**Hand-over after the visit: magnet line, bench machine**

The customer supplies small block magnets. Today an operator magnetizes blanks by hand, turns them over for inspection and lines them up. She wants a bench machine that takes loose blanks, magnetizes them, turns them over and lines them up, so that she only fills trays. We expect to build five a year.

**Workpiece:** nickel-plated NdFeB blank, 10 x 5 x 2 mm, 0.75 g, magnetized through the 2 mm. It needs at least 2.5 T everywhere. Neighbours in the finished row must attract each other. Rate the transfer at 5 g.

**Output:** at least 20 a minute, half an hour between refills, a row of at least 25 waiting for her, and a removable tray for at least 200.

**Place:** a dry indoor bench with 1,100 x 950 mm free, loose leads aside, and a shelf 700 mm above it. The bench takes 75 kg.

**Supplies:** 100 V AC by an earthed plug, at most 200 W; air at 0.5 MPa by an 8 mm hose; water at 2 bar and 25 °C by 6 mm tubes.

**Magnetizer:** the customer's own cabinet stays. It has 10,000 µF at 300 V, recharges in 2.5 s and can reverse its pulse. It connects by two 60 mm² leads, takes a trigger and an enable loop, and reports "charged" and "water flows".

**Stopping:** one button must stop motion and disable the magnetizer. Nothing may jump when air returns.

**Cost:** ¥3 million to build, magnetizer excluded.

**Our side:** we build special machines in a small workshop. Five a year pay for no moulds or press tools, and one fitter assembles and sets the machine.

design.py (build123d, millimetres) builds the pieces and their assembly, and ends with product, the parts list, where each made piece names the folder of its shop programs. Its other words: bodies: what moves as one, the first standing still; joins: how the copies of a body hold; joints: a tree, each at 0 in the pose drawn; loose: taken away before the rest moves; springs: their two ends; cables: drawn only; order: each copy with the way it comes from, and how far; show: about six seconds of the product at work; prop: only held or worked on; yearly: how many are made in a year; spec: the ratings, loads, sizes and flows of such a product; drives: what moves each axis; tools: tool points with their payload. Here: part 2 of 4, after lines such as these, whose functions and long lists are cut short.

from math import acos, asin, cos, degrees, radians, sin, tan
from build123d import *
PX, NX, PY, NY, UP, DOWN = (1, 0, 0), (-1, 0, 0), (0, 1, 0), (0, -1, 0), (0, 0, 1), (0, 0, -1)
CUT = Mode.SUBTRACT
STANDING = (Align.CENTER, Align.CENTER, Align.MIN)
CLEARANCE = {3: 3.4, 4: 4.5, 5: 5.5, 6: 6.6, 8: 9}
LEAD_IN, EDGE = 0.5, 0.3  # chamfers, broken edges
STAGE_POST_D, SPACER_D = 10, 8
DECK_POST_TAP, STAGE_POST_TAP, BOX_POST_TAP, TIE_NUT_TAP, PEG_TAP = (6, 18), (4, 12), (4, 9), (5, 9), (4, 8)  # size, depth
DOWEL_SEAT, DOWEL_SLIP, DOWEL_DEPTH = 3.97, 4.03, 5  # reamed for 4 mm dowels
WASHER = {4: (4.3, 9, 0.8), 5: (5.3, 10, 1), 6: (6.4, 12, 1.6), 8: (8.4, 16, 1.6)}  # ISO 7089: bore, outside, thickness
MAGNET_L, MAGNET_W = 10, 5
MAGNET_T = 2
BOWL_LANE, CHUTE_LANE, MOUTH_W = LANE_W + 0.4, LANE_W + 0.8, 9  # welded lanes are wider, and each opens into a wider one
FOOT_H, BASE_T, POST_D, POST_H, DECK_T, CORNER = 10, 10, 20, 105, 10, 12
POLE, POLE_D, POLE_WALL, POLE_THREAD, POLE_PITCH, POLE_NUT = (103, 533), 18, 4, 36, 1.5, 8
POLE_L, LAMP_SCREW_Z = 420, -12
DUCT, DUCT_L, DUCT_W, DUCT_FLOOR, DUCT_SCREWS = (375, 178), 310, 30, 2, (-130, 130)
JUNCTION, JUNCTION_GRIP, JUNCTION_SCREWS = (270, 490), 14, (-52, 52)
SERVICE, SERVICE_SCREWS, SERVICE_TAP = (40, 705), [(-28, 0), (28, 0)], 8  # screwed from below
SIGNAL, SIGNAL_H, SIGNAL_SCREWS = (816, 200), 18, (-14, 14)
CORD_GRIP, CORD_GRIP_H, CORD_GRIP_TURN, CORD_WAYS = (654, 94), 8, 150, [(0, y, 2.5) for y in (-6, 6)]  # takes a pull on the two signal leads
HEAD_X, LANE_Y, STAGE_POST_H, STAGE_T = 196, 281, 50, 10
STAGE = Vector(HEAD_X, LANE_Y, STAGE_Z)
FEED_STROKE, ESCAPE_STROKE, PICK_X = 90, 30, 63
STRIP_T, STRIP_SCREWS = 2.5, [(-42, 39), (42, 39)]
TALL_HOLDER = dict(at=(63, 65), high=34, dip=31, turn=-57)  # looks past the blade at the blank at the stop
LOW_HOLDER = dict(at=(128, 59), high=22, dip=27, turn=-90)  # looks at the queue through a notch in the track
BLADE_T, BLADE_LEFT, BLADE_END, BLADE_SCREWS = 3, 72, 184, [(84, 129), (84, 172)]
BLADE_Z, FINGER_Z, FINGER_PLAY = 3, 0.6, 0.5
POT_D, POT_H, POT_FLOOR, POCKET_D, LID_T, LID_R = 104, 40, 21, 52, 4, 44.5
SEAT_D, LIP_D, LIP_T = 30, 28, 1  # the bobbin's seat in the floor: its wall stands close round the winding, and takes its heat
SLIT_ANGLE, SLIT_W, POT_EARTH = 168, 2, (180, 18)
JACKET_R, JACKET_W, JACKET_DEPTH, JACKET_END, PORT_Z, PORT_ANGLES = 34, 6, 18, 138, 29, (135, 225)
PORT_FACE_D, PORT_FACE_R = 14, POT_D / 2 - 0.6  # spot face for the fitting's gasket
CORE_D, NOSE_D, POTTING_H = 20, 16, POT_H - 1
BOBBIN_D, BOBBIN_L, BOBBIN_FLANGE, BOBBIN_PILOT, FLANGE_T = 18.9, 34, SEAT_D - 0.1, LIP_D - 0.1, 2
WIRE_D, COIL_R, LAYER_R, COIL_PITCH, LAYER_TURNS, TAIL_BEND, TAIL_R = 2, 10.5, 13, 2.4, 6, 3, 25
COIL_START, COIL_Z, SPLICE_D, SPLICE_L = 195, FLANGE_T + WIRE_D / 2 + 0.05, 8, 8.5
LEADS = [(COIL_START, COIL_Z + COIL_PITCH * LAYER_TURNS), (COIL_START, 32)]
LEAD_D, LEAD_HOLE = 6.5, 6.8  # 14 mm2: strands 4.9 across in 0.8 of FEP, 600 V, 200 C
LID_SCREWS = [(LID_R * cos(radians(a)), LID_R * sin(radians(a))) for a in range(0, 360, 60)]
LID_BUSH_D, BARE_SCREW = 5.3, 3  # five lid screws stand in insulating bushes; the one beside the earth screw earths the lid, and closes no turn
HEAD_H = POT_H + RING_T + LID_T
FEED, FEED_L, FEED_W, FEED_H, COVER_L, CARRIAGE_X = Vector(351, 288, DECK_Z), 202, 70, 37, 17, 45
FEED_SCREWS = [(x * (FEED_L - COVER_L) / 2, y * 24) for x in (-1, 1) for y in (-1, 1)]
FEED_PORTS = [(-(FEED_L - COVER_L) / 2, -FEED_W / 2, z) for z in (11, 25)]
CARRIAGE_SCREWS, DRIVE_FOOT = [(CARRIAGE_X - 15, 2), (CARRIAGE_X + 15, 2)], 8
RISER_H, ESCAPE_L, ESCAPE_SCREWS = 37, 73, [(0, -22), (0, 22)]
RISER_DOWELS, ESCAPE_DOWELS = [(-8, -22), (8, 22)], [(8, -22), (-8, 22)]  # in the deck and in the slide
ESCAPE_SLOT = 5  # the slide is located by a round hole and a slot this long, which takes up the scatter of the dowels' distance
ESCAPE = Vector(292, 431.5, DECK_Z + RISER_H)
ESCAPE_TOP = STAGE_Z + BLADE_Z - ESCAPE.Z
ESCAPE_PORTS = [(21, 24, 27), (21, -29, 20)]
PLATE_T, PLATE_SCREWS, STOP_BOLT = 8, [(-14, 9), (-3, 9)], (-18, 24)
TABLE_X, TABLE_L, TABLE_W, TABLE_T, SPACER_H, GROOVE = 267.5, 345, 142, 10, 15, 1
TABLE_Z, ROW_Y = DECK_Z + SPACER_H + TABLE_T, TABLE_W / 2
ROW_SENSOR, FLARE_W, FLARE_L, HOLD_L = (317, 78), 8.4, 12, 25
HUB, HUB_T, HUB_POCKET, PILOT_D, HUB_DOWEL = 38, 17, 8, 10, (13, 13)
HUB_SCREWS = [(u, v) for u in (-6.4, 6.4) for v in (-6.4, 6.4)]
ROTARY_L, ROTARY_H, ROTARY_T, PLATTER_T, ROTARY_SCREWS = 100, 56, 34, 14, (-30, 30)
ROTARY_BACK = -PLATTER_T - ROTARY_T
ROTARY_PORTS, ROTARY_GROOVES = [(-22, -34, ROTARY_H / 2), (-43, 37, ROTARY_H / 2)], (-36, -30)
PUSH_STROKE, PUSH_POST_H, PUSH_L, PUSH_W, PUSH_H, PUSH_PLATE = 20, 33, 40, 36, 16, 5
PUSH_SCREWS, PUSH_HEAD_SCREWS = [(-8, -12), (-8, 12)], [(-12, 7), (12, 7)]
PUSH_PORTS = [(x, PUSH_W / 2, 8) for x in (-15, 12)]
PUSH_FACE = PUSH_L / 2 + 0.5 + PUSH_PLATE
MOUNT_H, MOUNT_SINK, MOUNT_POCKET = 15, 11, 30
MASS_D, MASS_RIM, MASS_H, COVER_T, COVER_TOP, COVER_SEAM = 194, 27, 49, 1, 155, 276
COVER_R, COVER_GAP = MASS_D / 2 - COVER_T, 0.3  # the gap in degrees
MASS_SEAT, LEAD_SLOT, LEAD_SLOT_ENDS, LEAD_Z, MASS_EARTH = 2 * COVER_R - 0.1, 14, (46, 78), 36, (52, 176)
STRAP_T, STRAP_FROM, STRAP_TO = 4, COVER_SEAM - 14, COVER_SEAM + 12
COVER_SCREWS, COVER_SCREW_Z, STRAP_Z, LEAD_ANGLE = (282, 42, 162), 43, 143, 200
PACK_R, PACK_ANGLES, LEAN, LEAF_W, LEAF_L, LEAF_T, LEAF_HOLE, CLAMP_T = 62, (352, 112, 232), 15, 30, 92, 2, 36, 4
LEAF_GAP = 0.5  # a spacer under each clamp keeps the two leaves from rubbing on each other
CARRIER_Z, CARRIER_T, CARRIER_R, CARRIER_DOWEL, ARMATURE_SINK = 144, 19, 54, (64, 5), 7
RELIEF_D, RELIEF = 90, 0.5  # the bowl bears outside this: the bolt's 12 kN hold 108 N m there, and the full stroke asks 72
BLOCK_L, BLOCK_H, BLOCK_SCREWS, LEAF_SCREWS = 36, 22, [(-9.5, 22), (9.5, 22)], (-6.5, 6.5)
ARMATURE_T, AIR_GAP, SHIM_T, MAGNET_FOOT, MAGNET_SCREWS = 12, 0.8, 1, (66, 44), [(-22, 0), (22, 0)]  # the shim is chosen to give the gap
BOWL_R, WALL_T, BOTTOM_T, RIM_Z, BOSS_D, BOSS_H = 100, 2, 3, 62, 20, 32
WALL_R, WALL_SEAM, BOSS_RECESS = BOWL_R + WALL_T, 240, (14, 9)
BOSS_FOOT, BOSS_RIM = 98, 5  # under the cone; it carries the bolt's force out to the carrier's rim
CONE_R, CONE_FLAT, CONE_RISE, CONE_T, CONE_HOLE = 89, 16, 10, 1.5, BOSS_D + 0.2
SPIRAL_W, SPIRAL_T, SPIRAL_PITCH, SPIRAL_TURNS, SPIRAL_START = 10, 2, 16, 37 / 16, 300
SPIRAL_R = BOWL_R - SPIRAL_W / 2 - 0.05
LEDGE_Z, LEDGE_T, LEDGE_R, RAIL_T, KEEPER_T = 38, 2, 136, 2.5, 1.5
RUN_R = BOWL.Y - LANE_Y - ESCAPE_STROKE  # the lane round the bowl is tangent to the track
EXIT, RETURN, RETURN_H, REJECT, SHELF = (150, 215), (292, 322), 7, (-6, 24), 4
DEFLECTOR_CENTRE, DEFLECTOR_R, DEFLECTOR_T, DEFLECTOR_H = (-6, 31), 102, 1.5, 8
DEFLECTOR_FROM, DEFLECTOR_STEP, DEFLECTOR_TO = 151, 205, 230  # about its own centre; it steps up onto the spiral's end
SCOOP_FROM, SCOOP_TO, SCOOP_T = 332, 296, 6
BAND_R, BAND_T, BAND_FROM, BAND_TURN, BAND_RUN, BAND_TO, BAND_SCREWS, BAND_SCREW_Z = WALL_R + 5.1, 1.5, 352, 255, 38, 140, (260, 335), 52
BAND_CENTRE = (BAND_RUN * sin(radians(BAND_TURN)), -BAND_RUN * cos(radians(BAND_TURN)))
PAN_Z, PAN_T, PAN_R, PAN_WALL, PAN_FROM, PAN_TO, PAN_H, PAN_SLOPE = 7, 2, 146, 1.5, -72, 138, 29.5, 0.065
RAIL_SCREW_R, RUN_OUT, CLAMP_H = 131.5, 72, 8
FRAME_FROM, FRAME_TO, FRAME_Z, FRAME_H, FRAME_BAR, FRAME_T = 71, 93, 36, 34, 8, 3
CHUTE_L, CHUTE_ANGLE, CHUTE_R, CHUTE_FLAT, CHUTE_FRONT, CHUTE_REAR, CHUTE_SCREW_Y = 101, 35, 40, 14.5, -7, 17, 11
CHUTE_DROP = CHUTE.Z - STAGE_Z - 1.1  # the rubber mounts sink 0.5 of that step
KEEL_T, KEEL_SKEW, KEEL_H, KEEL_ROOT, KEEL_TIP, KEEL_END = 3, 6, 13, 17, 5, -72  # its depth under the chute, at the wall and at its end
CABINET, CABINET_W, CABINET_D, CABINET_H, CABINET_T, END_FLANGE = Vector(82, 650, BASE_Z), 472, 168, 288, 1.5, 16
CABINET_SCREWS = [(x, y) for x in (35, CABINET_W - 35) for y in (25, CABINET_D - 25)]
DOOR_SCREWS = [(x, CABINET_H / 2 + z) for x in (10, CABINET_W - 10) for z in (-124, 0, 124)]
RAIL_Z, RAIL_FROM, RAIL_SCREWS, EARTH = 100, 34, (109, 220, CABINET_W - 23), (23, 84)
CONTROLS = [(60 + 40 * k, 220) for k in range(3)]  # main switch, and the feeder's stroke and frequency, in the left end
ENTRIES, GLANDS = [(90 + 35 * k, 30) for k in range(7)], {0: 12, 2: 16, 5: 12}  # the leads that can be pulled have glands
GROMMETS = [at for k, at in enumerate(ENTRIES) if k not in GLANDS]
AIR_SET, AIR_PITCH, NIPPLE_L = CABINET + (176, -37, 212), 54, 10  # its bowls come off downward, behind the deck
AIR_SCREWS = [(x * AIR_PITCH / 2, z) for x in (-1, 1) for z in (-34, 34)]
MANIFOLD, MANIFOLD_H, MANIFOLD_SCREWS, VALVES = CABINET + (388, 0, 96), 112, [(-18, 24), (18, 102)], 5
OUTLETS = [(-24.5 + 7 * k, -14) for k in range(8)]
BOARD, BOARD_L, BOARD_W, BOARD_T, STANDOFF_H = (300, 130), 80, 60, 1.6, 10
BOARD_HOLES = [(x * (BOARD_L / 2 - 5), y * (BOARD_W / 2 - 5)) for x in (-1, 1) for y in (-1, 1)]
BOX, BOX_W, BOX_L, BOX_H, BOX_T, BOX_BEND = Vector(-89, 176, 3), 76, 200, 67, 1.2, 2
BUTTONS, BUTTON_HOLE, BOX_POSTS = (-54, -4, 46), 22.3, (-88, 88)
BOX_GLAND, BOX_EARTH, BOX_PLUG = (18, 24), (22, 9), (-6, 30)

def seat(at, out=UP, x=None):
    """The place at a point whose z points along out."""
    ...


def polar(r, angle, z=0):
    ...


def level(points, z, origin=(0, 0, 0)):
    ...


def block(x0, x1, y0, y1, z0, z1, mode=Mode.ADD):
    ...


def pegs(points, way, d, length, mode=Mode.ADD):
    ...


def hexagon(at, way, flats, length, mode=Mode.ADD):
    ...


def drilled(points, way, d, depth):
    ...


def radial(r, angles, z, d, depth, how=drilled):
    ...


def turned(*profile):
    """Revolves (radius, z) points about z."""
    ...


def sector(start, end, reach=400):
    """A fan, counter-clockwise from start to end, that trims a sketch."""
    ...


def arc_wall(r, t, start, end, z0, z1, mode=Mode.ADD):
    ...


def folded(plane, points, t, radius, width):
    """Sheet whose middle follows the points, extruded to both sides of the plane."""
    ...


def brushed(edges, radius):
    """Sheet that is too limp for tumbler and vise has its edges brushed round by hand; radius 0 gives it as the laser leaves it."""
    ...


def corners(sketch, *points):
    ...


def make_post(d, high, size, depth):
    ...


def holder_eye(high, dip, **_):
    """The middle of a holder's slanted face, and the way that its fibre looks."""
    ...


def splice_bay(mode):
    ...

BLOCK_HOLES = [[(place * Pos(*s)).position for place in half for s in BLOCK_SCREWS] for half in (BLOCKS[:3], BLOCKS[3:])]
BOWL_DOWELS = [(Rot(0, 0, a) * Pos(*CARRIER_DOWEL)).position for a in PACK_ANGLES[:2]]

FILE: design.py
def make_spring_clamp(t=CLAMP_T):
    with BuildPart() as p:
        with BuildSketch():
            RectangleRounded(LEAF_W, LEAF_L - 2 * LEAF_HOLE, 2)
            with Locations(*[(x, 0) for x in LEAF_SCREWS]):
                Circle(CLEARANCE[6] / 2, mode=CUT)
        extrude(amount=t)
    return p.part


def make_spring_spacer():
    return make_spring_clamp(LEAF_GAP)


def make_carrier():
    with BuildPart() as p:
        with BuildSketch() as s:
            Circle(CARRIER_R)
            with PolarLocations(0, 3, PACK_ANGLES[0]):
                with Locations((40, -7)):
                    RectangleRounded(80, 42, 4)
            fillet([v for v in s.vertices() if abs(Vector(v).length - CARRIER_R) < 0.01], 9)
        extrude(amount=CARRIER_T)
        drilled([(0, 0, 0)], UP, 8, CARRIER_T)
        drilled([v - (0, 0, CARRIER_Z) for v in BLOCK_HOLES[1]], UP, 5, CARRIER_T)
        drilled(level(MAGNET_SCREWS, 0), UP, CLEARANCE[6], CARRIER_T)
        drilled(level(MAGNET_SCREWS, CARRIER_T), DOWN, 11, ARMATURE_SINK)
        drilled([(0, 0, CARRIER_T)], DOWN, RELIEF_D, RELIEF)
        drilled([v + (0, 0, CARRIER_T) for v in BOWL_DOWELS], DOWN, DOWEL_SEAT, 7)
    return p.part


def make_drive_cover():
    with BuildPart() as p:
        arc_wall(COVER_R, COVER_T, COVER_SEAM + COVER_GAP, COVER_SEAM + 360 - COVER_GAP, MASS_RIM, COVER_TOP)
        arc_wall(COVER_R - 1, 3, LEAD_ANGLE - 6, LEAD_ANGLE + 6, MASS_RIM, LEAD_Z + 10, CUT)  # passes over the gland
        radial(COVER_R + 2, COVER_SCREWS, COVER_SCREW_Z, CLEARANCE[4], 4)
        radial(COVER_R + 2, COVER_SCREWS[:1], STRAP_Z, CLEARANCE[4], 4)
    return p.part


def make_cover_strap():  # closes the seam from inside
    with BuildPart() as p:
        arc_wall(COVER_R - STRAP_T, STRAP_T, STRAP_FROM, STRAP_TO, STRAP_Z - 9, STRAP_Z + 9)
        radial(COVER_R + 1, COVER_SCREWS[:1], STRAP_Z, 4, STRAP_T + 2)
    return p.part


# Bowl: one weldment of stainless sheet, with screwed tooling

WIPER_SCREWS = [polar(RAIL_SCREW_R, a) for a in (-4, -16)]
WIPER_BOLT = polar(152, 0)
KEEPER_CLAMPS = [Rot(0, 0, 317 + 90) * Pos(0, -RAIL_SCREW_R, 0), Pos(-48, -RAIL_SCREW_R, 0)]
KEEPER_SCREWS = [place.position for place in KEEPER_CLAMPS]


def make_bowl_bottom():
    with BuildPart() as p:
        Cylinder(WALL_R + 1.5, BOTTOM_T, align=STANDING)
        drilled([(0, 0, 0)], UP, 8.5, BOTTOM_T)
        drilled(BOWL_DOWELS, UP, DOWEL_SLIP, BOTTOM_T)
        arc_wall(BOWL_R - SPIRAL_W - 0.2, SPIRAL_W + 0.3, SPIRAL_START - 360 * SPIRAL_T / SPIRAL_PITCH - 1, SPIRAL_START + 0.1, 0, BOTTOM_T,
            CUT)  # the spiral starts flush
    return p.part


def make_bowl_boss():
    r = BOSS_D / 2
    with BuildPart() as p:
        turned((0, 0), (BOSS_FOOT / 2, 0), (BOSS_FOOT / 2, BOSS_RIM), (CONE_FLAT, CONE_RISE - EDGE), (r, CONE_RISE - EDGE), (r, BOSS_H - 1), (r - 1, BOSS_H), (0, BOSS_H))
        drilled([(0, 0, 0)], UP, CLEARANCE[8], BOSS_H)
        drilled([(0, 0, BOSS_H)], DOWN, *BOSS_RECESS)
    return p.part


def make_bowl_cone():  # lies apex up in the bowl
    slope = CONE_RISE / (CONE_R - CONE_FLAT)
    a, t, hole = Vector(slope, -1).normalized() * CONE_T, CONE_T, CONE_HOLE / 2
    with BuildPart() as p:
        turned((hole, 0), (CONE_FLAT, 0), (CONE_R, CONE_RISE), (CONE_R + a.X, CONE_RISE + a.Y), (CONE_FLAT + a.X / 2, -t), (hole, -t))
    return p.part


def make_bowl_wall():
    with BuildPart() as p:
        arc_wall(BOWL_R, WALL_T, WALL_SEAM, WALL_SEAM + 359.8, BOTTOM_T, RIM_Z)
        arc_wall(BOWL_R - 1, 4, *EXIT, LEDGE_Z, RIM_Z, CUT)
        arc_wall(BOWL_R - 1, 4, *RETURN, PAN_Z + PAN_T, PAN_Z + PAN_T + RETURN_H, CUT)
        radial(WALL_R + 1, BAND_SCREWS, BAND_SCREW_Z, CLEARANCE[5], 4)
    return p.part


def make_spiral():
    with BuildPart() as p:
        with BuildLine() as path:
            Helix(SPIRAL_PITCH, SPIRAL_PITCH * SPIRAL_TURNS, SPIRAL_R, lefthand=True)
        with BuildSketch(Plane(origin=path.line @ 0, x_dir=PX, z_dir=path.line % 0)):
            Rectangle(SPIRAL_W, SPIRAL_T)
        sweep(is_frenet=True)
    return p.part


def make_deflector():  # leads the blanks off the spiral, through the window and out to the band's side of the ledge
    inner, top = DEFLECTOR_R - DEFLECTOR_T, LEDGE_Z + DEFLECTOR_H
    with BuildPart() as p:
        arc_wall(inner, DEFLECTOR_T, DEFLECTOR_FROM, DEFLECTOR_TO, LEDGE_Z, top)
        arc_wall(inner - 1, DEFLECTOR_T + 2, DEFLECTOR_STEP, DEFLECTOR_TO + 1, LEDGE_Z, BOTTOM_T + SPIRAL_PITCH * SPIRAL_TURNS, CUT)
    return p.part


def make_ledge(edge=EDGE):  # the level track round the outside of the bowl
    with BuildPart() as p:
        with BuildSketch():
            Circle(LEDGE_R)
            add(sector(-90, 150), mode=Mode.INTERSECT)
            with Locations(BAND_CENTRE):
                Circle(BAND_R + 4)
            Polygon((0, 0), (-RUN_OUT, 0), (-RUN_OUT, -LEDGE_R), (0, -LEDGE_R), align=None)
            Circle(WALL_R + 0.1, mode=CUT)
            with BuildSketch(mode=CUT):  # only a shelf is left here: a blank that lies across or beside another tips into the pan
                Circle(RUN_R + BOWL_LANE / 2 - SHELF)
                add(sector(*REJECT), mode=Mode.INTERSECT)
        extrude(amount=-LEDGE_T)
        rim = [e for face in p.faces().filter_by(Axis.Z) for e in face.outer_wire().edges().filter_by(Axis.Y, reverse=True)]
        brushed(rim, edge)  # the seams that the blanks cross stay square
        drilled(WIPER_SCREWS + KEEPER_SCREWS, DOWN, 3, LEDGE_T)
    return p.part


def make_outer_rail(edge=EDGE):  # closes in on the blanks and lines them up for the shelf; it is tapped together with the ledge
    inner = RUN_R + BOWL_LANE / 2
    with BuildPart() as p:
        with BuildSketch():
            Circle(LEDGE_R)
            with Locations(BAND_CENTRE):
                Circle(BAND_R + 4)
            Circle(inner, mode=CUT)
            with Locations(BAND_CENTRE):
                Circle(BAND_R, mode=CUT)
            add(sector(-90, 146.3), mode=Mode.INTERSECT)
            Polygon((0, -inner), (-RUN_OUT, -inner), (-RUN_OUT, -LEDGE_R), (0, -LEDGE_R), align=None)
        extrude(amount=RAIL_T)
        brushed(p.faces().sort_by(Axis.Z)[-1].edges().filter_by(Axis.Y, reverse=True), edge)
        drilled(WIPER_SCREWS + KEEPER_SCREWS, UP, 3, RAIL_T)
    return p.part


def make_inner_rail():
    outer, inner, start = RUN_R - BOWL_LANE / 2, 113, REJECT[0] - 2
    with BuildPart() as p:
        with BuildSketch():
            Circle(outer)
            Circle(inner, mode=CUT)
            add(sector(-90, start - 6), mode=Mode.INTERSECT)
            Polygon(polar(inner, start - 6), polar(outer, start - 6), polar(outer - 3, start), polar(inner, start), align=None)  # lead-in
            Polygon((0, -inner), (-RUN_OUT, -inner), (-RUN_OUT, -outer), (0, -outer), align=None)
        extrude(amount=RAIL_T)
    return p.part


def make_keeper():  # holds the blanks down in the lane
    with BuildPart() as p:
        with BuildSketch():
            Circle(LEDGE_R)
            Circle(RUN_R - 1, mode=CUT)
            add(sector(-90, -22), mode=Mode.INTERSECT)
            Polygon((0, 1 - RUN_R), (-RUN_OUT, 1 - RUN_R), (-RUN_OUT, -LEDGE_R), (0, -LEDGE_R), align=None)
        extrude(amount=KEEPER_T)
        drilled(KEEPER_SCREWS, UP, CLEARANCE[3], KEEPER_T)
    return p.part


def make_keeper_clamp():
    with BuildPart() as p:
        block(-8, 8, -4.5, 7.5, 0, CLAMP_H)
        fillet(p.edges().filter_by(Axis.Z), 1)
        drilled([(0, 0, 0)], UP, CLEARANCE[3], CLAMP_H)
    return p.part


def make_wiper():  # its slanted edge sweeps piled and upright blanks inward off the shelf
    with BuildPart() as p:
        with BuildSketch() as s:
            Polygon(polar(120, -2), polar(134, 6), polar(158, 4), polar(158, -20), polar(120, -20), align=None)
            fillet(s.vertices(), 2)
        extrude(amount=KEEPER_T)
        drilled(WIPER_SCREWS, UP, CLEARANCE[3], KEEPER_T)
        drilled([WIPER_BOLT], UP, CLEARANCE[4], KEEPER_T)
    return p.part


def make_band(edge=EDGE):  # outer wall that swings out to catch what leaves the spiral
    turn, centre = polar(1, BAND_TURN), Vector(BAND_CENTRE)
    with BuildPart() as p:
        with BuildSketch(Plane.XY.offset(LEDGE_Z)):
            with BuildLine():
                for r in (BAND_R, BAND_R + BAND_T):
                    CenterArc((0, 0), r, BAND_TURN, BAND_FROM - BAND_TURN)
                    Line(turn * r, centre + turn * r)
                    CenterArc(centre, r, BAND_TO, BAND_TURN - BAND_TO)
                Line(polar(BAND_R, BAND_FROM), polar(BAND_R + BAND_T, BAND_FROM))
                Line(centre + polar(BAND_R, BAND_TO), centre + polar(BAND_R + BAND_T, BAND_TO))
            make_face()
        extrude(amount=RIM_Z - LEDGE_Z, dir=UP)
        brushed(p.edges() - p.faces().sort_by(Axis.Z)[0].edges(), edge)
        radial(BAND_R + 3, BAND_SCREWS, BAND_SCREW_Z, CLEARANCE[5], 4)
    return p.part


def make_pan():
    with BuildPart() as p:
        arc_wall(WALL_R, PAN_R - WALL_R, PAN_FROM, PAN_TO, 0, PAN_T)
    return p.part


def make_pan_wall(edge=EDGE):
    with BuildPart() as p:
        arc_wall(PAN_R, PAN_WALL, PAN_FROM, PAN_TO, 0, 2 * PAN_H)
        split(bisect_by=Plane(origin=(0, 0, PAN_H), z_dir=(0, -PAN_SLOPE, 1)), keep=Keep.BOTTOM)
        brushed(p.edges(), edge)
    return p.part


def make_scoop():  # lies on the pan at 30 degrees to the flow, and turns what fell back in through the window
    outer, middle, turn = PAN_R - 0.05, (PAN_R + BOWL_R) / 2, (SCOOP_FROM + SCOOP_TO) / 2 + 1
    with BuildPart() as p:
        with BuildSketch():
            with BuildLine():
                face = ThreePointArc(polar(outer, SCOOP_FROM), polar(middle, turn), polar(BOWL_R, SCOOP_TO))
                back = ThreePointArc(polar(outer, SCOOP_FROM - 7), polar(middle, turn - 7), polar(BOWL_R, RETURN[0] + 0.5))
                RadiusArc(face @ 0, back @ 0, outer)
                Line(face @ 1, back @ 1)
            make_face()
        extrude(amount=SCOOP_T, dir=UP)
    return p.part


def make_pan_end():
    with BuildPart() as p:
        block(0, PAN_R - WALL_R - 0.1, 0, 18, 0, PAN_WALL)
    return p.part


def make_tooling_frame():
    bar = 3  # degrees
    with BuildPart() as p:
        arc_wall(PAN_R + PAN_WALL, FRAME_T, FRAME_FROM, FRAME_TO, 0, FRAME_H)
        arc_wall(PAN_R, 5, FRAME_FROM + bar, FRAME_TO - bar, 0, FRAME_H - FRAME_BAR, CUT)
        radial(PAN_R + 5, [FRAME_FROM + 2], FRAME_H - 5, 4, 5)
    return p.part


CHUTE_CREST = -CHUTE_FLAT - CHUTE_R * tan(radians(CHUTE_ANGLE / 2))
CHUTE_FOOT = CHUTE_CREST - CHUTE_DROP / tan(radians(CHUTE_ANGLE))
CHUTE_SCREWS = [Pos(-7, CHUTE_SCREW_Y, 0), Pos((CHUTE_CREST + CHUTE_FOOT) / 2, CHUTE_SCREW_Y, -CHUTE_DROP / 2) * Rot(0, -CHUTE_ANGLE, 0)]
CHUTE_LAYERS = {  # underside and thickness above the running face, front and rear edge, hole
    "floor": (-LEDGE_T, LEDGE_T, CHUTE_FRONT, CHUTE_REAR, CLEARANCE[3]),
    "front rail": (0, RAIL_T, CHUTE_FRONT, -CHUTE_LANE / 2, 0),
    "rear rail": (0, RAIL_T, CHUTE_LANE / 2, CHUTE_REAR, 3),
    "cover": (RAIL_T, KEEPER_T, -1, CHUTE_REAR, CLEARANCE[3]),
}


def make_chute_layer(low, t, front, rear, hole):
    upper, lower = Vector(-CHUTE_FLAT, -CHUTE_R), Vector(CHUTE_FOOT - CHUTE_R * tan(radians(CHUTE_ANGLE / 2)), CHUTE_R - CHUTE_DROP)
    with BuildPart() as p:
        with BuildSketch(Plane.XZ.offset(-front)):
            with BuildLine():
                for h in (low, low + t):
                    crest = CenterArc(upper, CHUTE_R + h, 90, CHUTE_ANGLE)
                    foot = CenterArc(lower, CHUTE_R - h, -90, CHUTE_ANGLE)
                    Line((0, h), crest @ 0)
                    Line(crest @ 1, foot @ 1)
                    Line(foot @ 0, (-CHUTE_L, h - CHUTE_DROP))
                Line((0, low), (0, low + t))
                Line((-CHUTE_L, low - CHUTE_DROP), (-CHUTE_L, low + t - CHUTE_DROP))
            make_face()
        extrude(amount=rear - front, dir=PY)
        if hole:
            with Locations(*CHUTE_SCREWS):
                Cylinder(hole / 2, 12, mode=CUT)
    return p.part


def make_chute_floor():
    return make_chute_layer(*CHUTE_LAYERS["floor"])


def make_chute_front_rail():
    return make_chute_layer(*CHUTE_LAYERS["front rail"])


def make_chute_rear_rail():
    return make_chute_layer(*CHUTE_LAYERS["rear rail"])


def make_chute_cover():
    return make_chute_layer(*CHUTE_LAYERS["cover"])


def make_chute_keel():  # on edge under chute and ledge, tangent to the bowl's wall: the chute's first mode is over 400 Hz
    skew, slope = radians(KEEL_SKEW), tan(radians(CHUTE_ANGLE))
    crest, end = ((x - RUN_OUT - (WALL_R - 1) * sin(skew)) / cos(skew) for x in (CHUTE_CREST + LEDGE_T * tan(radians(CHUTE_ANGLE / 2)), KEEL_END))
    low = (end - crest) * slope * cos(skew)
    with BuildPart() as p:
        with BuildSketch() as s:
            Polygon((KEEL_T, 0), (crest, 0), (end, low), (end, low - KEEL_TIP), (end + 2 * KEEL_TIP, low - KEEL_TIP), (crest + 4, -KEEL_H), (KEEL_T, -KEEL_ROOT), align=None)
            fillet(corners(s, (crest, 0), (crest + 4, -KEEL_H)), CHUTE_R - LEDGE_T)
        extrude(amount=KEEL_T)
    return p.part


# Cabinet and button box

WALL_SCREWS = [(AIR_SET.X - CABINET.X + x, AIR_SET.Z - CABINET.Z + z) for x, z in AIR_SCREWS] + [(x, RAIL_Z) for x in RAIL_SCREWS] + [EARTH]
WALL_HOLES = WALL_SCREWS + [(MANIFOLD.X - CABINET.X + x, MANIFOLD.Z - CABINET.Z + z) for x, z in MANIFOLD_SCREWS]
STANDOFFS = [(BOARD[0] + x, BOARD[1] + y) for x, y in BOARD_HOLES]
GROMMET_HOLE, STANDOFF_HOLE = 16, 4.2
CLINCH = {3: (4.2, 6.3, 1.5), 5: (6.4, 8.7, 2)}  # hole, body, height


def make_cabinet(edge=EDGE):
    t = CABINET_T
    with BuildPart() as p:
        folded(Plane.YZ.offset(CABINET_W / 2), [(CABINET_D, t / 2), (t / 2, t / 2), (t / 2, CABINET_H - t / 2), (CABINET_D, CABINET_H - t / 2)], t, t, CABINET_W)
        ends, rear = p.faces().filter_by(Axis.X), p.faces().group_by(Axis.Y)[-1]
        brushed((ends + rear).edges() - rear.edges().filter_by(Axis.Z), edge)
        drilled([(x, 0, z) for x, z in WALL_HOLES], PY, CLEARANCE[4], t)
        drilled([(x, 0, z) for x, z in GROMMETS], PY, GROMMET_HOLE, t)
        for k, size in GLANDS.items():
            drilled([(ENTRIES[k][0], 0, ENTRIES[k][1])], PY, size + 0.2, t)
        drilled(level(CABINET_SCREWS, 0), UP, CLINCH[5][0], t)
        drilled(level(STANDOFFS, 0), UP, STANDOFF_HOLE, t)
    return p.part


def make_cabinet_end(controls=()):
    t, high = CABINET_T, CABINET_H - 2 * CABINET_T
    with BuildPart() as p:
        folded(Plane.XY, [(t / 2, t), (t / 2, CABINET_D - t / 2), (END_FLANGE, CABINET_D - t / 2)], t, t, high)
        fillet(p.edges().filter_by(Axis.X).group_by(Axis.Y)[0], t + 0.1)
        drilled([(x, CABINET_D, z - CABINET_H / 2) for x, z in DOOR_SCREWS[:3]], NY, CLINCH[3][0], t)
        for y, z in controls:
            drilled([(0, y, z - CABINET_H / 2)], PX, BUTTON_HOLE, t)  # IEC 60947-5-1, 22 mm
    return p.part


def make_control_end():
    return make_cabinet_end(CONTROLS)


def make_cabinet_door():
    with BuildPart() as p:
        with BuildSketch():
            with Locations((CABINET_W / 2, CABINET_H / 2)):
                RectangleRounded(CABINET_W, CABINET_H, 3)
                with GridLocations(90, 200, 4, 2):
                    with GridLocations(1, 10, 1, 3):
                        SlotOverall(60, 4, mode=CUT)  # vents
        extrude(amount=CABINET_T)
        drilled(level(DOOR_SCREWS, 0), UP, CLEARANCE[3], CABINET_T)
    return p.part


def make_valve_board():
    with BuildPart() as p:
        Box(BOARD_L, BOARD_W, BOARD_T, align=STANDING)
        drilled(level(BOARD_HOLES, 0), UP, 3.2, BOARD_T)
    return p.part


def make_box_base(edge=EDGE):
    t, x = BOX_T, (BOX_W - BOX_T) / 2
    with BuildPart() as p:
        folded(Plane.XZ, [(-x, BOX_H - t), (-x, t / 2), (x, t / 2), (x, BOX_H - t)], t, BOX_BEND, BOX_L - 2 * t - 0.4)
        chamfer(p.edges().filter_by(Axis.X).group_by(Axis.Z)[-1], BOX_BEND)
        bend_lines = p.faces().filter_by(GeomType.CYLINDER).edges().filter_by(Axis.Y)
        brushed(p.edges().filter_by(lambda e: e.length > BOX_BEND) - bend_lines, edge)
        drilled([(0, y, 0) for y in BOX_POSTS], UP, CLEARANCE[4], t)
    return p.part


def make_box_lid():
    t, y = BOX_T, (BOX_L - BOX_T) / 2
    with BuildPart() as p:
        folded(Plane.YZ, [(-y, 0), (-y, BOX_H - t / 2), (y, BOX_H - t / 2), (y, 0)], t, BOX_BEND, BOX_W)
        fillet(p.edges().filter_by(Axis.Y).group_by(Axis.Z)[0], BOX_BEND + t)
        drilled([(0, y, BOX_H) for y in BOX_POSTS], DOWN, CLEARANCE[4], t)
        drilled([(0, y, BOX_H) for y in BUTTONS], DOWN, BUTTON_HOLE, t)  # IEC 60947-5-1, 22 mm
        drilled([(BOX_GLAND[0], BOX_L / 2, BOX_GLAND[1])], NY, 12.2, t)
        drilled([(BOX_EARTH[0], -BOX_L / 2, BOX_EARTH[1])], PY, CLEARANCE[4], t)
        drilled([(BOX_PLUG[0], -BOX_L / 2, BOX_PLUG[1])], PY, 20, t)
    return p.part


def make_box_post():
    return make_post(SPACER_D, BOX_H - 2 * BOX_T, *BOX_POST_TAP)


# Standard parts

CAP_HEAD = {3: (5.5, 2.5), 4: (7, 3), 5: (8.5, 4), 6: (10, 5), 8: (13, 6)}  # head, key
BUTTON_HEAD = {3: (5.7, 1.65, 2), 4: (7.6, 2.2, 2.5), 5: (9.5, 2.75, 3)}  # head, height, key
SUNK_HEAD = {3: (6.72, 2), 4: (8.96, 2.5), 5: (11.2, 3), 6: (13.44, 4)}  # head, key
NUT = {3: (5.5, 2.4), 4: (7, 3.2), 5: (8, 4.7), 8: (13, 6.8)}  # flats, height


def make_screw(name):
    standard, size = name.split(" M")
    d, length = map(int, size.split("x"))
    r, c = d / 2, 0.1 * d
    shank = [(0, -length), (r - c, -length), (r, c - length)]
    with BuildPart() as p:
        if standard == "ISO4762":
            head, key = CAP_HEAD[d]
            turned(*shank, (r, 0), (head / 2, 0), (head / 2, d - c), (head / 2 - c, d), (0, d))
            hexagon((0, 0, d), DOWN, key, 0.55 * d, CUT)
        elif standard == "ISO7380":
            head, high, key = BUTTON_HEAD[d]
            turned(*shank, (r, 0), (head / 2, 0), (head / 2, 0.15 * high), (0.42 * head, 0.55 * high), (0.25 * head, high), (0, high))
            hexagon((0, 0, high), DOWN, key, 0.6 * high, CUT)
        elif standard == "ISO10642":
            head, key = SUNK_HEAD[d]
            turned(*shank, (r, r - head / 2), (head / 2, 0), (0, 0))
            hexagon((0, 0, 0), DOWN, key, 0.4 * d, CUT)
        else:
            turned(*shank, (r, 0), (0, 0))
            if standard == "ISO4017":
                hexagon((0, 0, 0), UP, NUT[d][0], 5.3)
            if standard == "ISO4026":
                hexagon((0, 0, 0), DOWN, d / 2, 0.55 * d, CUT)
    return p.part


def make_nut(d, flats=None, high=None):
    flats, high = (flats, high) if flats else NUT[d]
    with BuildPart() as p:
        hexagon((0, 0, 0), UP, flats, high)
        drilled([(0, 0, 0)], UP, d, high)
    return p.part


def make_lock_nut(d):  # ISO 7040
    flats, high = NUT[d]
    with BuildPart() as p:
        hexagon((0, 0, 0), UP, flats, high)
        turned((0, high), (0.47 * flats, high), (0.4 * flats, high + 1.5), (0, high + 1.5))
        drilled([(0, 0, 0)], UP, d, high + 1.5)
    return p.part


def make_clinch_nut(d):
    hole, body, high = CLINCH[d]
    return make_ring((d / 2, -0.9), (hole / 2, -0.9), (hole / 2, 0), (body / 2, 0), (body / 2, high), (d / 2, high))


def make_ring(*profile):
    """Washers, dowels, feet, grommets and other small round parts."""
    with BuildPart() as p:
        turned(*profile)
    return p.part


def make_sleeve(bore, d, high):
    return make_ring((bore / 2, 0), (d / 2, 0), (d / 2, high), (bore / 2, high))


def make_dowel(d=4, length=10):
    r, c = d / 2, d / 10
    return make_ring((0, 0), (r - c, 0), (r, c), (r, length - c), (r - c, length), (0, length))


def make_lid_bush():
    r, t = LID_BUSH_D / 2, WASHER[4][2]
    return make_ring((2.1, 0.5 - LID_T), (r, 0.5 - LID_T), (r, 0), (4.25, 0), (4.25, t), (2.1, t))


def make_grooved_pin():
    return make_ring((0, 0), (1.6, 0), (2.04, 0.4), (2.04, 5), (2, 5), (2, 9.6), (1.6, 10), (0, 10))


def make_foot():
    return make_ring((2.15, 0), (10, 0), (8.6, 1 - FOOT_H), (7.6, -FOOT_H), (4.5, -FOOT_H), (4.5, -2.8), (2.15, -2.8))


def make_mount():
    with BuildPart() as p:
        Cylinder(12.5, MOUNT_H, align=STANDING)
        pegs([(0, 0, 0)], DOWN, 6, 9)
        drilled([(0, 0, MOUNT_H)], DOWN, 6, 8)
    return p.part


def make_grommet():
    r, t = GROMMET_HOLE / 2, CABINET_T
    return make_ring((5.5, -2), (r + 2, -2), (r + 2, 0), (r, 0), (r, t), (r + 0.7, t), (r + 0.7, t + 1), (r - 0.5, t + 2.5), (5.5, t + 2.5))


GLAND = {12: (15, 16.7, 22, 6.6), 16: (19, 21.2, 25, 8.6)}  # flats, cap, height, bore


def make_gland(size):
    (flats, cap, high, bore), r = GLAND[size], size / 2
    with BuildPart() as p:
        turned((0, -8), (r, -8), (r, 5.5), (cap / 2, 5.5), (cap / 2, high - 6), (r, high), (0, high))
        hexagon((0, 0, 0), UP, flats, 3.5)
        drilled([(0, 0, -8)], UP, bore, high + 8)
    return p.part


def make_gland_nut(size):
    return make_nut(size, GLAND[size][0], 4)


# Air actuators and their fittings

SWITCH_W, SWITCH_L = 4, 16  # magnetic switch for a 4 mm groove


def make_feed_barrel():
    x, y = FEED_L / 2 - COVER_L, FEED_W / 2 - 3
    with BuildPart() as p:
        block(-x, x, -y, y, 0, 22)
        block(-x, x, -8, 8, 22, 28)  # guide rail
        for side in (-1, 1):
            with Locations((0, side * (y - SWITCH_W / 2), 9)):
                Box(2 * x, SWITCH_W, SWITCH_W, mode=CUT)
            with Locations((0, side * (y - 1), 17)):
                Box(2 * x, 2, 3, mode=CUT)
        block(52, 69, -y - 5, -y, 0.5, 6.5)  # side support
        drilled([(60, -y - 5, 3.5)], PY, 3.5, 1.5)
    return p.part


def make_feed_covers():
    with BuildPart() as p:
        with Locations(*[(s * (FEED_L - COVER_L) / 2, 0, 0) for s in (-1, 1)]):
            Box(COVER_L, FEED_W, FEED_H - 1, align=STANDING)
        chamfer(p.edges().filter_by(Axis.Z), 1)
        block(-FEED_L / 2 + 1, FEED_L / 2 - 1, -3, 3, 28, 28.3)  # sealing band
        drilled(level(FEED_SCREWS, 0), UP, 5, 7.5)
        drilled(level(FEED_SCREWS, FEED_H - 1) + [(FEED_L / 2 - COVER_L / 2, -10, FEED_H - 1)], DOWN, 7, 4)
        drilled(FEED_PORTS, PY, 5, 6)
        drilled([(-FEED_PORTS[0][0], -FEED_W / 2, 6)], PY, 6, 1)  # plugged port
        hexagon((FEED_L / 2, 22, 12), PX, 7, 3)  # port plug
    return p.part


def make_feed_carriage():
    with BuildPart() as p:
        block(CARRIAGE_X - 30, CARRIAGE_X + 30, -30, 30, 23, FEED_H)
        block(-FEED_L, FEED_L, -8.05, 8.05, 0, 28.35, CUT)
        drilled(level(CARRIAGE_SCREWS, FEED_H), DOWN, 4, 7.5)
    return p.part


def make_escape_body():
    y = ESCAPE_L / 2
    with BuildPart() as p:
        block(-21, 21, -y, y, 0, 18)
        block(9, 21, -y, y, 18, 34)
        block(-11, -3, -y, y - 4, 18, 20)  # guide rail
        block(21 - SWITCH_W, 21, -y, y, 5, 5 + SWITCH_W, CUT)
        drilled([(x, -y, 11) for x in (-13, 8)], PY, 5.1, ESCAPE_STROKE + 12)
        drilled(level(ESCAPE_SCREWS, 0), UP, 4, 9.5)
        drilled(level(ESCAPE_DOWELS[:1], 0), UP, DOWEL_SLIP, DOWEL_DEPTH + 1)
        with BuildSketch():
            with Locations(ESCAPE_DOWELS[1]):
                SlotOverall(ESCAPE_SLOT, DOWEL_SLIP, rotation=90)
        extrude(amount=DOWEL_DEPTH + 1, mode=CUT)
        drilled([(x, y, z) for x, z in PLATE_SCREWS], NY, 3, 7.5)
        drilled(ESCAPE_PORTS, NX, 5, 6)
    return p.part


def make_escape_table():
    y, end = ESCAPE_L / 2, LANE_Y + BLADE_END - ESCAPE.Y
    with BuildPart() as p:
        block(-21, 5, -y - 8, end, 18.2, ESCAPE_TOP)
        block(-11.05, -2.95, -y - 0.5, y, 18, 20.05, CUT)
        block(-21, 5, -y - 8, -y - 0.5, 2, ESCAPE_TOP)
        block(-21, 13, -y - 8, -y - 0.5, 2, 17)
        pegs([(x, -y - 1, 11) for x in (-13, 8)], PY, 5, ESCAPE_STROKE + 12)
        drilled(level(BLADE_SCREWS, BLADE_Z, STAGE - ESCAPE), DOWN, 3, 5.7)
    return p.part

def make_rotary_body():
    y, z, face = ROTARY_L / 2, ROTARY_H / 2, -PLATTER_T
    with BuildPart() as p:
        block(ROTARY_BACK, face, -y, y, -z, z)
        chamfer(p.edges().filter_by(Axis.Y), 1)
        pegs([(face, 0, 0)], PX, 48, 5)  # bearing housing
        drilled([(face + 5, 0, 0)], NX, 30.1, 15)
        for x in ROTARY_GROOVES:
            block(x - SWITCH_W / 2, x + SWITCH_W / 2, -y, y, z - SWITCH_W, z, CUT)
        for side in (-1, 1):
            pegs([(face - 14, -y, side * 13)], NY, 17, 2)  # piston covers
            hexagon((face - 14, -y - 2, side * 13), NY, 10, 2)  # adjusting screws with their lock nuts, set from the front
            hexagon((face - 14, -y - 4, side * 13), PY, 3, 3, CUT)
            drilled([(face, side * 36, 0)], NX, 8, 4)
        drilled([(face - 5, -y, 21), (face - 22, -y, -2)], PY, 5, 2)
        pegs([(face - 4.5, -16, z)], UP, 7, 17)  # cushion needle
        hexagon((face - 5, 22, z), UP, 8, 3)  # the other needle
        drilled([(ROTARY_BACK, v, 0) for v in ROTARY_SCREWS], PX, 5, 14)
        drilled(ROTARY_PORTS, DOWN, 5, 6)
    return p.part


def make_rotary_platter():
    with BuildPart() as p:
        pegs([(0, 0, 0)], NX, 45, PLATTER_T - 5.3)
        pegs([(0, 0, 0)], NX, 30, PLATTER_T + 9.8)
        pegs([(0, 0, 0)], PX, PILOT_D - 0.04, 3)
        chamfer(p.edges().group_by(Axis.X)[-1], LEAD_IN)
        drilled([(0, *s) for s in HUB_SCREWS], NX, 4, 8.5)
        drilled([(0, *HUB_DOWEL)], NX, 4, 5)
    return p.part


def make_push_body():
    with BuildPart() as p:
        Box(PUSH_L, PUSH_W, PUSH_H, align=STANDING)
        chamfer(p.edges().filter_by(Axis.X), 0.6)
        for y in (-5, 5):
            block(-PUSH_L, PUSH_L, y - SWITCH_W / 2, y + SWITCH_W / 2, PUSH_H - SWITCH_W, PUSH_H, CUT)
            drilled([(PUSH_L / 2, y, 7)], NX, 4.1, PUSH_STROKE + 14)
        drilled(level(PUSH_SCREWS, 0), UP, CLEARANCE[4], PUSH_H)
        drilled(PUSH_PORTS, NY, 5, 5)
        drilled([(-10, -PUSH_W / 2, 8)], PY, 5, 1)  # plugged port
    return p.part


def make_push_plate():
    with BuildPart() as p:
        block(PUSH_FACE - PUSH_PLATE, PUSH_FACE, 0.5 - PUSH_W / 2, PUSH_W / 2 - 0.5, 0.5, PUSH_H - 1)
        pegs([(PUSH_FACE - 1, y, 7) for y in (-5, 5)], NX, 4, PUSH_STROKE + 18)
        drilled([(PUSH_FACE, *s) for s in PUSH_HEAD_SCREWS], NX, 3, PUSH_PLATE)
    return p.part


def make_switch():
    with BuildPart() as p:
        block(-SWITCH_L / 2, SWITCH_L / 2, -SWITCH_W / 2, SWITCH_W / 2, -SWITCH_W, 0)
        pegs([(SWITCH_L / 2 - 2.5, 0, 0)], UP, 3.6, 3)  # the lead leaves here
        drilled([(3 - SWITCH_L / 2, 0, 0)], DOWN, 2, 1)  # clamping screw
    return p.part


THROTTLE_Z, THROTTLE_REACH = 8, 20


def make_throttle_stem():
    with BuildPart() as p:
        turned((1, -4), (2.5, -4), (2.5, 0), (4, 0), (4, 3), (2.5, 3), (2.5, 13), (3.5, 13), (3.5, 16), (1.5, 16), (1.5, 23), (3, 23), (3, 27), (2.5, 28), (0, 28),
            (0, 8), (1, 8))
        hexagon((0, 0, 17), UP, 7, 3)
    return p.part


def make_throttle_body():
    with BuildPart() as p:
        pegs([(0, 0, 3)], UP, 9.6, 10)
        pegs([(0, 0, THROTTLE_Z)], PX, 7, 9)
        pegs([(8, 0, THROTTLE_Z)], PX, 9.4, THROTTLE_REACH - 8)
        drilled([(0, 0, 0)], UP, 5, 20)
        drilled([(THROTTLE_REACH, 0, THROTTLE_Z)], NX, 4.1, 11)
    return p.part


def make_water_fitting():
    with BuildPart() as p:
        pegs([(0, 0, 0)], DOWN, 5, 4)
        hexagon((0, 0, 0), UP, 10, 6)
        pegs([(0, 0, 6)], UP, 10, 10)
        drilled([(0, 0, -4)], UP, 2.5, 20)
        drilled([(0, 0, 16)], DOWN, 6.1, 12)
    return p.part


def make_sensor_head():
    with BuildPart() as p:
        pegs([(0, 0, 0)], DOWN, 3, 9.5)
        hexagon((0, 0, 0), UP, 5, 2)
        pegs([(0, 0, 2)], UP, 3.4, 3)
    return p.part


def make_air_set_body():
    """Filter, regulator and lubricator heads on two wall brackets; the ports lie on x."""
    wall = CABINET.Y - AIR_SET.Y
    with BuildPart() as p:
        with Locations(*[(k * AIR_PITCH, 0, -5) for k in (-1, 0, 1)]):
            Box(44, 40, 42)
        chamfer(p.edges().filter_by(Axis.Z), 5)
        for x in (-AIR_PITCH, AIR_PITCH):
            block(x - 21, x + 21, -21, 21, -28, -14)  # bowl latches
            block(x - 11, x + 11, -23, -19, -8, 11)
        pegs([(0, 0, 16)], UP, 40, 18)
        chamfer(p.edges().group_by(Axis.Z)[-1], 2)
        pegs([(0, 0, -26)], DOWN, 28, 8)
        pegs([(AIR_PITCH, 4, 16)], UP, 20, 8)  # sight dome
        pegs([(AIR_PITCH, 4, 24)], UP, 10, 12)
        pegs([(AIR_PITCH + 4, -12, 16)], UP, 11, 5)  # oil plug
        for x in (-AIR_PITCH / 2, AIR_PITCH / 2):
            block(x - 5, x + 5, -19, wall, -17, 17)
            block(x - 7, x + 7, wall - 4, wall, -46, 46)
            block(x - 2, x + 2, wall - 4, wall, 39, 46, CUT)  # forked lug
            block(x - 4, x + 4, -22, -19, -20, 20)  # joiner's clamp and its screws
            pegs([(x, -22, z) for z in (-15, 15)], NY, 6, 3)
        drilled([(x, wall, z) for x, z in AIR_SCREWS], NY, CLEARANCE[4], 4)
        for side in (-1, 1):
            drilled([(side * (AIR_PITCH + 22), 0, 0)], (-side, 0, 0), 13.16, 9)  # G1/4
        drilled([(-AIR_PITCH - 22, 0, 0)], PX, 6, 2 * AIR_PITCH + 44)
    return p.part


def make_air_bowl():
    return make_ring((15, 0), (17.5, 0), (17.5, -57), (15, -63), (4, -66), (4, -74), (0, -74), (0, -63), (13, -61), (15, -56))


def make_air_bowl_guard():
    with BuildPart() as p:
        turned((17.5, 0), (19, 0), (19, -58), (16, -65), (6, -68), (4, -68), (4, -66), (15, -63), (17.5, -57))
        block(-7, 7, -20, -10, -24, -6, CUT)  # sight windows
        for x in (-15, 15):
            block(x - 2, x + 2, -20, 20, -54, -8, CUT)
    return p.part


def make_air_knob():
    with BuildPart() as p:
        turned((0, 0), (17, 0), (17, -17), (15.5, -17), (15.5, -20), (16.5, -20), (15.5, -44), (13, -47), (0, -47))
        drilled([polar(17, a, -23) for a in range(15, 360, 30)], DOWN, 4, 24)  # flutes
    return p.part


def make_air_gauge():
    with BuildPart() as p:
        Box(28, 28, 9, align=STANDING)
        fillet(p.edges().filter_by(Axis.Z), 2)
        drilled([(0, 0, 9)], DOWN, 22, 1.5)
        block(-0.6, 0.6, -2, 9, 7, 8.3)  # pointer
    return p.part


ELBOW_Z, ELBOW_REACH = 15.5, 23.5


def make_air_stud():
    with BuildPart() as p:
        pegs([(0, 0, 0)], DOWN, 13.16, 7)
        hexagon((0, 0, 0), UP, 16, 5.5)
        pegs([(0, 0, 5.5)], UP, 9, 5)
        drilled([(0, 0, -7)], UP, 5.6, 18)
    return p.part


def make_air_nipple():
    with BuildPart() as p:
        pegs([(0, 0, 0)], DOWN, 13.16, 7)
        hexagon((0, 0, 0), UP, 17, NIPPLE_L)
        drilled([(0, 0, NIPPLE_L)], DOWN, 13.16, 8)  # G1/4
        drilled([(0, 0, -7)], UP, 7, NIPPLE_L)
    return p.part


def make_air_elbow():
    with BuildPart() as p:
        pegs([(0, 0, 5.5)], UP, 14, ELBOW_Z + 1.5)
        fillet(p.edges().group_by(Axis.Z)[-1], 4)
        pegs([(0, 0, ELBOW_Z)], PX, 13.6, ELBOW_REACH)
        drilled([(0, 0, 5.5)], UP, 9, 5)
        drilled([(0, 0, 5.5)], UP, 5.6, ELBOW_Z - 3)
        drilled([(ELBOW_REACH, 0, ELBOW_Z)], NX, 8.2, ELBOW_REACH - 5)
        drilled([(0, 0, ELBOW_Z)], PX, 5, 6)
    return p.part


def make_air_collar():
    return make_ring((4.5, 5.5), (7, 5.5), (7, 14), (6, 14), (6, 16), (4.1, 16), (4.1, 10.5), (4.5, 10.5))


def make_manifold():
    with BuildPart() as p:
        block(-30, 30, -24, 0, 0, MANIFOLD_H)
        chamfer(p.edges().filter_by(Axis.Z), 1.5)
        for x in (-19, 19):
            hexagon((x, -12, MANIFOLD_H), UP, 13, 4)  # silencers
            pegs([(x, -12, MANIFOLD_H + 4)], UP, 12, 4)
        drilled([(0, -12, MANIFOLD_H)], DOWN, 13.16, 9)  # G1/4
        drilled([(0, -12, MANIFOLD_H)], DOWN, 6, MANIFOLD_H - 20)
        drilled(level(OUTLETS, 0), UP, 4.1, 12)
        drilled([(x, 0, z) for x, z in MANIFOLD_SCREWS], NY, 4, 8)
        drilled([(x, -24, MANIFOLD_H - 10) for x in (-14, 14)], PY, 8, 4)  # end block's screws
        drilled([(30, -12, MANIFOLD_H - 30)], NX, 6, 3)  # the soft start's sunk needle screw
    return p.part


def make_valve():
    with BuildPart() as p:
        block(-28, 24, -18, 0, -7.5, 7.5)
        block(-58, -28, -17, -1, -7, 7)  # coil and plug
        drilled([(-12, -18, 0), (12, -18, 0)], PY, 4, 2)
    return p.part


# Electrical units

MAGNET_TOP = CARRIER_Z - ARMATURE_T - AIR_GAP - SHIM_T - MASS_H
DIN_UNITS = {  # middle along the rail, width, height, depth
    "Terminal strip": (62, 56, 48, 42), "Breaker": (112, 36, 82, 70), "Power supply": (156, 40, 90, 96), "Master relay": (197, 30, 76, 74),
    "PLC": (270, 100, 90, 75), "Fibre amplifier": (342, 30, 70, 34), "Feeder controller": (398, 66, 110, 96),
}


def make_feeder_magnet():
    with BuildPart() as p:
        Box(*MAGNET_FOOT, 14, align=STANDING)
        block(-33, 33, -18, 18, 14, MAGNET_TOP)
        for x in (-16.5, 16.5):
            block(x - 5.5, x + 5.5, -18, 18, 30, MAGNET_TOP, CUT)
        with BuildSketch(Plane.XY.offset(32)):
            RectangleRounded(43, 58, 8)  # winding
        extrude(amount=MAGNET_TOP - 36)
        drilled(level(MAGNET_SCREWS, 0), UP, 6, 12)
    return p.part


def make_armature():
    with BuildPart() as p:
        block(-33, 33, -18, 18, -ARMATURE_T, 0)
        drilled(level(MAGNET_SCREWS, 0), DOWN, 6, 10.5)
    return p.part


def make_potting():  # poured under vacuum; the room of the coil's turns is drawn as a stepped ring
    room, tube, head = WIRE_D / 2 + 0.1, BOBBIN_D / 2, CORE_D / 2
    (_, low), (_, high) = LEADS
    with BuildPart() as p:
        turned((LAYER_R + room, FLANGE_T), (SEAT_D / 2, FLANGE_T), (SEAT_D / 2, POT_FLOOR), (POCKET_D / 2, POT_FLOOR), (POCKET_D / 2, POTTING_H), (head, POTTING_H),
            (head, BOBBIN_L), (tube, BOBBIN_L), (tube, high + room), (COIL_R + room, high + room), (COIL_R + room, low + room), (LAYER_R + room, low + room))
        splice_bay(Mode.ADD)
        with Locations(Rot(0, 0, SLIT_ANGLE)):
            block(BOBBIN_FLANGE / 2, POT_D / 2 - LEAD_IN, -SLIT_W / 2, SLIT_W / 2, 0, POTTING_H)
        for angle, z in LEADS:
            radial(POCKET_D / 2 + 1, [angle], z, LEAD_HOLE, POCKET_D / 2 - NOSE_D / 2)
            radial(TAIL_R, [angle], z, SPLICE_D, SPLICE_L)
    return p.part


def make_lug(t, barrel, reach):
    with BuildPart() as p:
        Cylinder(8.5, t, align=STANDING)
        block(0, 14, -barrel / 2, barrel / 2, 0, t)
        pegs([(12, 0, barrel / 2)], PX, barrel, reach - 12)
        drilled([(0, 0, 0)], UP, 8.4, t)
    return p.part


def make_lug_sleeve(barrel, reach, d):
    with BuildPart() as p:
        pegs([(17, 0, barrel / 2)], PX, d, reach - 17)
        fillet(p.edges().filter_by(GeomType.CIRCLE), (d - barrel) / 3)
        drilled([(0, 0, barrel / 2)], PX, barrel, reach)
    return p.part


def make_bezel(body=0):
    """With a body behind its barrel, it is a one-piece switch or potentiometer."""
    r, back = BUTTON_HOLE / 2 - 0.15, -18 - body
    with BuildPart() as p:
        turned((0, back), (r - 1, back), (r - 1, -17.5), (r, -17), (r, -16), (r - 0.6, -16), (r - 0.6, -14), (r, -14), (r, 0), (15, 0), (15, 7), (13.5, 9), (11.4, 9),
            (11.4, 3), (0, 3))
        drilled([polar(16, a, 2) for a in range(15, 360, 60)], UP, 4.5, 7)  # notches for the ring key
    return p.part


def make_button(grip=False):
    with BuildPart() as p:
        pegs([(0, 0, 3)], UP, 22.6, 7)
        fillet(p.edges().group_by(Axis.Z)[-1], 0.8)
        if grip:
            block(-2.5, 2.5, -11, 11, 10, 20)
    return p.part


def make_control():
    with BuildPart() as p:
        add([make_bezel(CONTROL_BODY), make_button(grip=True)])
    return p.part


def make_contact_block():
    with BuildPart() as p:
        block(-15, 15, -20, 20, -24, -14)
        drilled([(0, 0, -18)], UP, BUTTON_HOLE - 0.2, 2)
        drilled([(0, 0, -16)], UP, BUTTON_HOLE - 1.3, 2)  # clips into the barrel's groove
        block(-14.8, -5.2, -19, 19, -52, -24)
        drilled([(-10, y, -52) for y in (-14, 14)], UP, 6.6, 3)
    return p.part


def make_lamp_body():
    bore = POLE_D / 2 + 0.05
    with BuildPart() as p:
        turned((bore, -20), (15, -20), (15, -6), (20, 0), (20, 40), (0, 40), (0, 10), (4, 10), (4, 0), (bore, 0))
        radial(15, [90], LAMP_SCREW_Z, 4, 7)
    return p.part


def make_lamp_lens():
    return make_ring((0, 0), (20, 0), (20, 29), (19, 30), (0, 30))


def make_din_rail():  # EN 60715, 35 x 7.5
    with BuildPart() as p:
        block(RAIL_FROM, CABINET_W - END_FLANGE - 1, 0, 7.5, -13.5, 13.5)
        block(RAIL_FROM, CABINET_W - END_FLANGE - 1, 6.5, 7.5, -17.5, 17.5)
        block(0, CABINET_W, 1, 7.5, -12.5, 12.5, CUT)
        drilled([(x, 0, 0) for x in RAIL_SCREWS], PY, CLEARANCE[4], 1)
    return p.part


def make_din_unit(x, wide, high, deep):
    with BuildPart() as p:
        block(-wide / 2, wide / 2, 4, deep - 14, -high / 2, high / 2)
        block(-wide / 2, wide / 2, 4, deep, 12 - high / 2, high / 2 - 12)
        block(-wide, wide, 0, 7.5, -16.7, 16.7, CUT)
        block(-wide, wide, 6.5, 7.5, -17.5, 17.5, CUT)  # clips on the rail
        count = int(wide // 9)
        drilled([((k - (count - 1) / 2) * 8.5, deep - 14, s * (high / 2 - 6)) for k in range(count) for s in (-1, 1)], NY, 5, 3)  # terminal screws
    return p.part


def make_duct():
    half = DUCT_W / 2
    with BuildPart() as p:
        block(-DUCT_L / 2, DUCT_L / 2, -half, half, -DUCT_W, 0)
        block(-DUCT_L, DUCT_L, 1.5 - half, half - 1.5, -DUCT_W, -DUCT_FLOOR, CUT)
        with Locations((0, 0, -16)):
            with GridLocations(20, 1, 15, 1):
                Box(8, 2 * DUCT_W, 20, mode=CUT)
        drilled([(x, 0, 0) for x in DUCT_SCREWS], DOWN, CLEARANCE[3], DUCT_FLOOR)
    return p.part


def make_duct_cover():
    half = DUCT_W / 2
    with BuildPart() as p:
        block(-DUCT_L / 2, DUCT_L / 2, -half - 1.2, half + 1.2, -DUCT_W - 1.2, 3 - DUCT_W)
        block(-DUCT_L, DUCT_L, -half, half, -DUCT_W, 0, CUT)
    return p.part


def make_junction_box():
    with BuildPart() as p:
        block(-58, 58, -15, 15, -16, 0)
        fillet(p.edges().filter_by(Axis.Z), 3)
        pegs([(-42 + 12 * k, -15, -8) for k in range(8)], NY, 8, 10)  # M8 plugs
        pegs([(0, 15, -8)], PY, 12, 12)
        drilled([(x, 0, 0) for x in JUNCTION_SCREWS], DOWN, CLEARANCE[3], 16)
        drilled([(x, 0, -JUNCTION_GRIP) for x in JUNCTION_SCREWS], DOWN, 6.5, 16)
    return p.part


SIGNAL_PORTS = [(x, -22, SIGNAL_H / 2) for x in (-8, 8)]


def make_signal_box():
    with BuildPart() as p:
        Box(40, 24, SIGNAL_H, align=STANDING)
        fillet(p.edges().filter_by(Axis.Z), 3)
        pegs(SIGNAL_PORTS, PY, 12, 44)  # M12 plugs in front, sockets behind
        drilled([(x, -y, z) for x, y, z in SIGNAL_PORTS], NY, 8.2, 8)
        drilled([(x, 0, 0) for x in SIGNAL_SCREWS], UP, CLEARANCE[4], SIGNAL_H)
    return p.part


def make_cord_grip():
    with BuildPart() as p:
        Box(12, 24, CORD_GRIP_H, align=STANDING)
        fillet(p.edges().filter_by(Axis.Z), 2)
        for _, y, z in CORD_WAYS:
            drilled([(-6, y, z - 0.2)], PX, 4.8, 12)  # squeezes the sheath against the base
        drilled([(0, 0, 0)], UP, CLEARANCE[4], CORD_GRIP_H)
    return p.part


def make_mains_plug():  # JIS C 8303, earthed
    with BuildPart() as p:
        for z, size in ((0, (26, 27, 8)), (5, (26, 27, 8)), (26, (15, 13, 5))):
            with BuildSketch(Plane.XY.offset(z)):
                RectangleRounded(*size)
        loft(ruled=True)
        turned((0, 26), (6.2, 26), (5, 46), (0, 46))  # bend relief
    return p.part


def make_mains_pins():
    with BuildPart() as p:
        with Locations(*[(x, 5.2, -8.75) for x in (-6.35, 6.35)]):
            Box(1.5, 6.35, 17.5)
        pegs([(0, -6.7, 0)], DOWN, 4.75, 20.6)
    return p.part


SERVICE_PORTS = {  # across, up, diameter
    "pulse 1": (-18, 16, 22), "pulse 2": (18, 16, 22), "earth": (0, 16, 9),
    "water in": (-29, 40, 11), "water out": (-15, 40, 11), "air": (0, 40, 14), "trigger": (15, 40, 11), "enable": (29, 40, 11)}


def make_service_connector():
    with BuildPart() as p:
        block(-36, 36, -20, 20, 0, 50)
        for x, z, d in SERVICE_PORTS.values():
            pegs([(x, -20, z)], NY, d, 14)
            drilled([(x, 20, z)], NY, d - 3, 15)
        drilled(level(SERVICE_SCREWS, 0), UP, 5, SERVICE_TAP)
    return p.part


def make_magnets(rows):
    """Magnets that lie side by side; rows gives the count in each."""
    with BuildPart(mode=Mode.PRIVATE) as one:
        Box(MAGNET_L, MAGNET_W, MAGNET_T, align=STANDING)
        chamfer(one.edges().group_by(Axis.Z)[-1], 0.4)
    with BuildPart() as p:
        with Locations(*[(MAGNET_L * k, MAGNET_W * j) for j, count in enumerate(rows) for k in range(count)]):
            add(one.part)
    return p.part


# Where the pieces stand


def on_stage(x=0, y=0, z=0):
    return Pos(STAGE + (x, y, z))


def seats(points, out=UP, place=Pos()):
    return [place * seat(p, out) for p in points]


def spots(points, z, origin=(0, 0, 0), out=UP):
    return seats(level(points, z, origin), out)


def around(r, angles, z, place):
    return [place * seat(polar(r, a, z), polar(1, a)) for a in angles]


FLIP = Rot(180, 0, 0)
POTS = [on_stage(z=STRIP_T), on_stage(z=-STAGE_T) * FLIP]  # upper, lower
BUSHES = [pot * seat(polar(POT_D / 2, a, z), polar(1, a)) for pot in POTS for a, z in LEADS]
WATER = [place for pot in POTS for place in around(PORT_FACE_R, PORT_ANGLES, PORT_Z, pot)]
SPLICES = [pot * seat(polar(TAIL_R - SPLICE_L, a, z), polar(1, a)) for pot in POTS for a, z in LEADS]
LID_SEATS = [place for pot in POTS for place in seats(level(LID_SCREWS, HEAD_H), UP, pot)]
HOLDERS = [on_stage(*h["at"]) * Rot(0, 0, h["turn"]) for h in (TALL_HOLDER, LOW_HOLDER)]
FIBRES = [place * seat(eye, -look) for place, (eye, look) in zip(HOLDERS, (holder_eye(**TALL_HOLDER), holder_eye(**LOW_HOLDER)))]
ROW_SWITCH = seat((TABLE_X + ROW_SENSOR[0], ROW_SENSOR[1], TABLE_Z - TABLE_T), DOWN)
POT_EARTHS = [place for pot in POTS for place in around(POT_D / 2, POT_EARTH[:1], POT_EARTH[1], pot)]
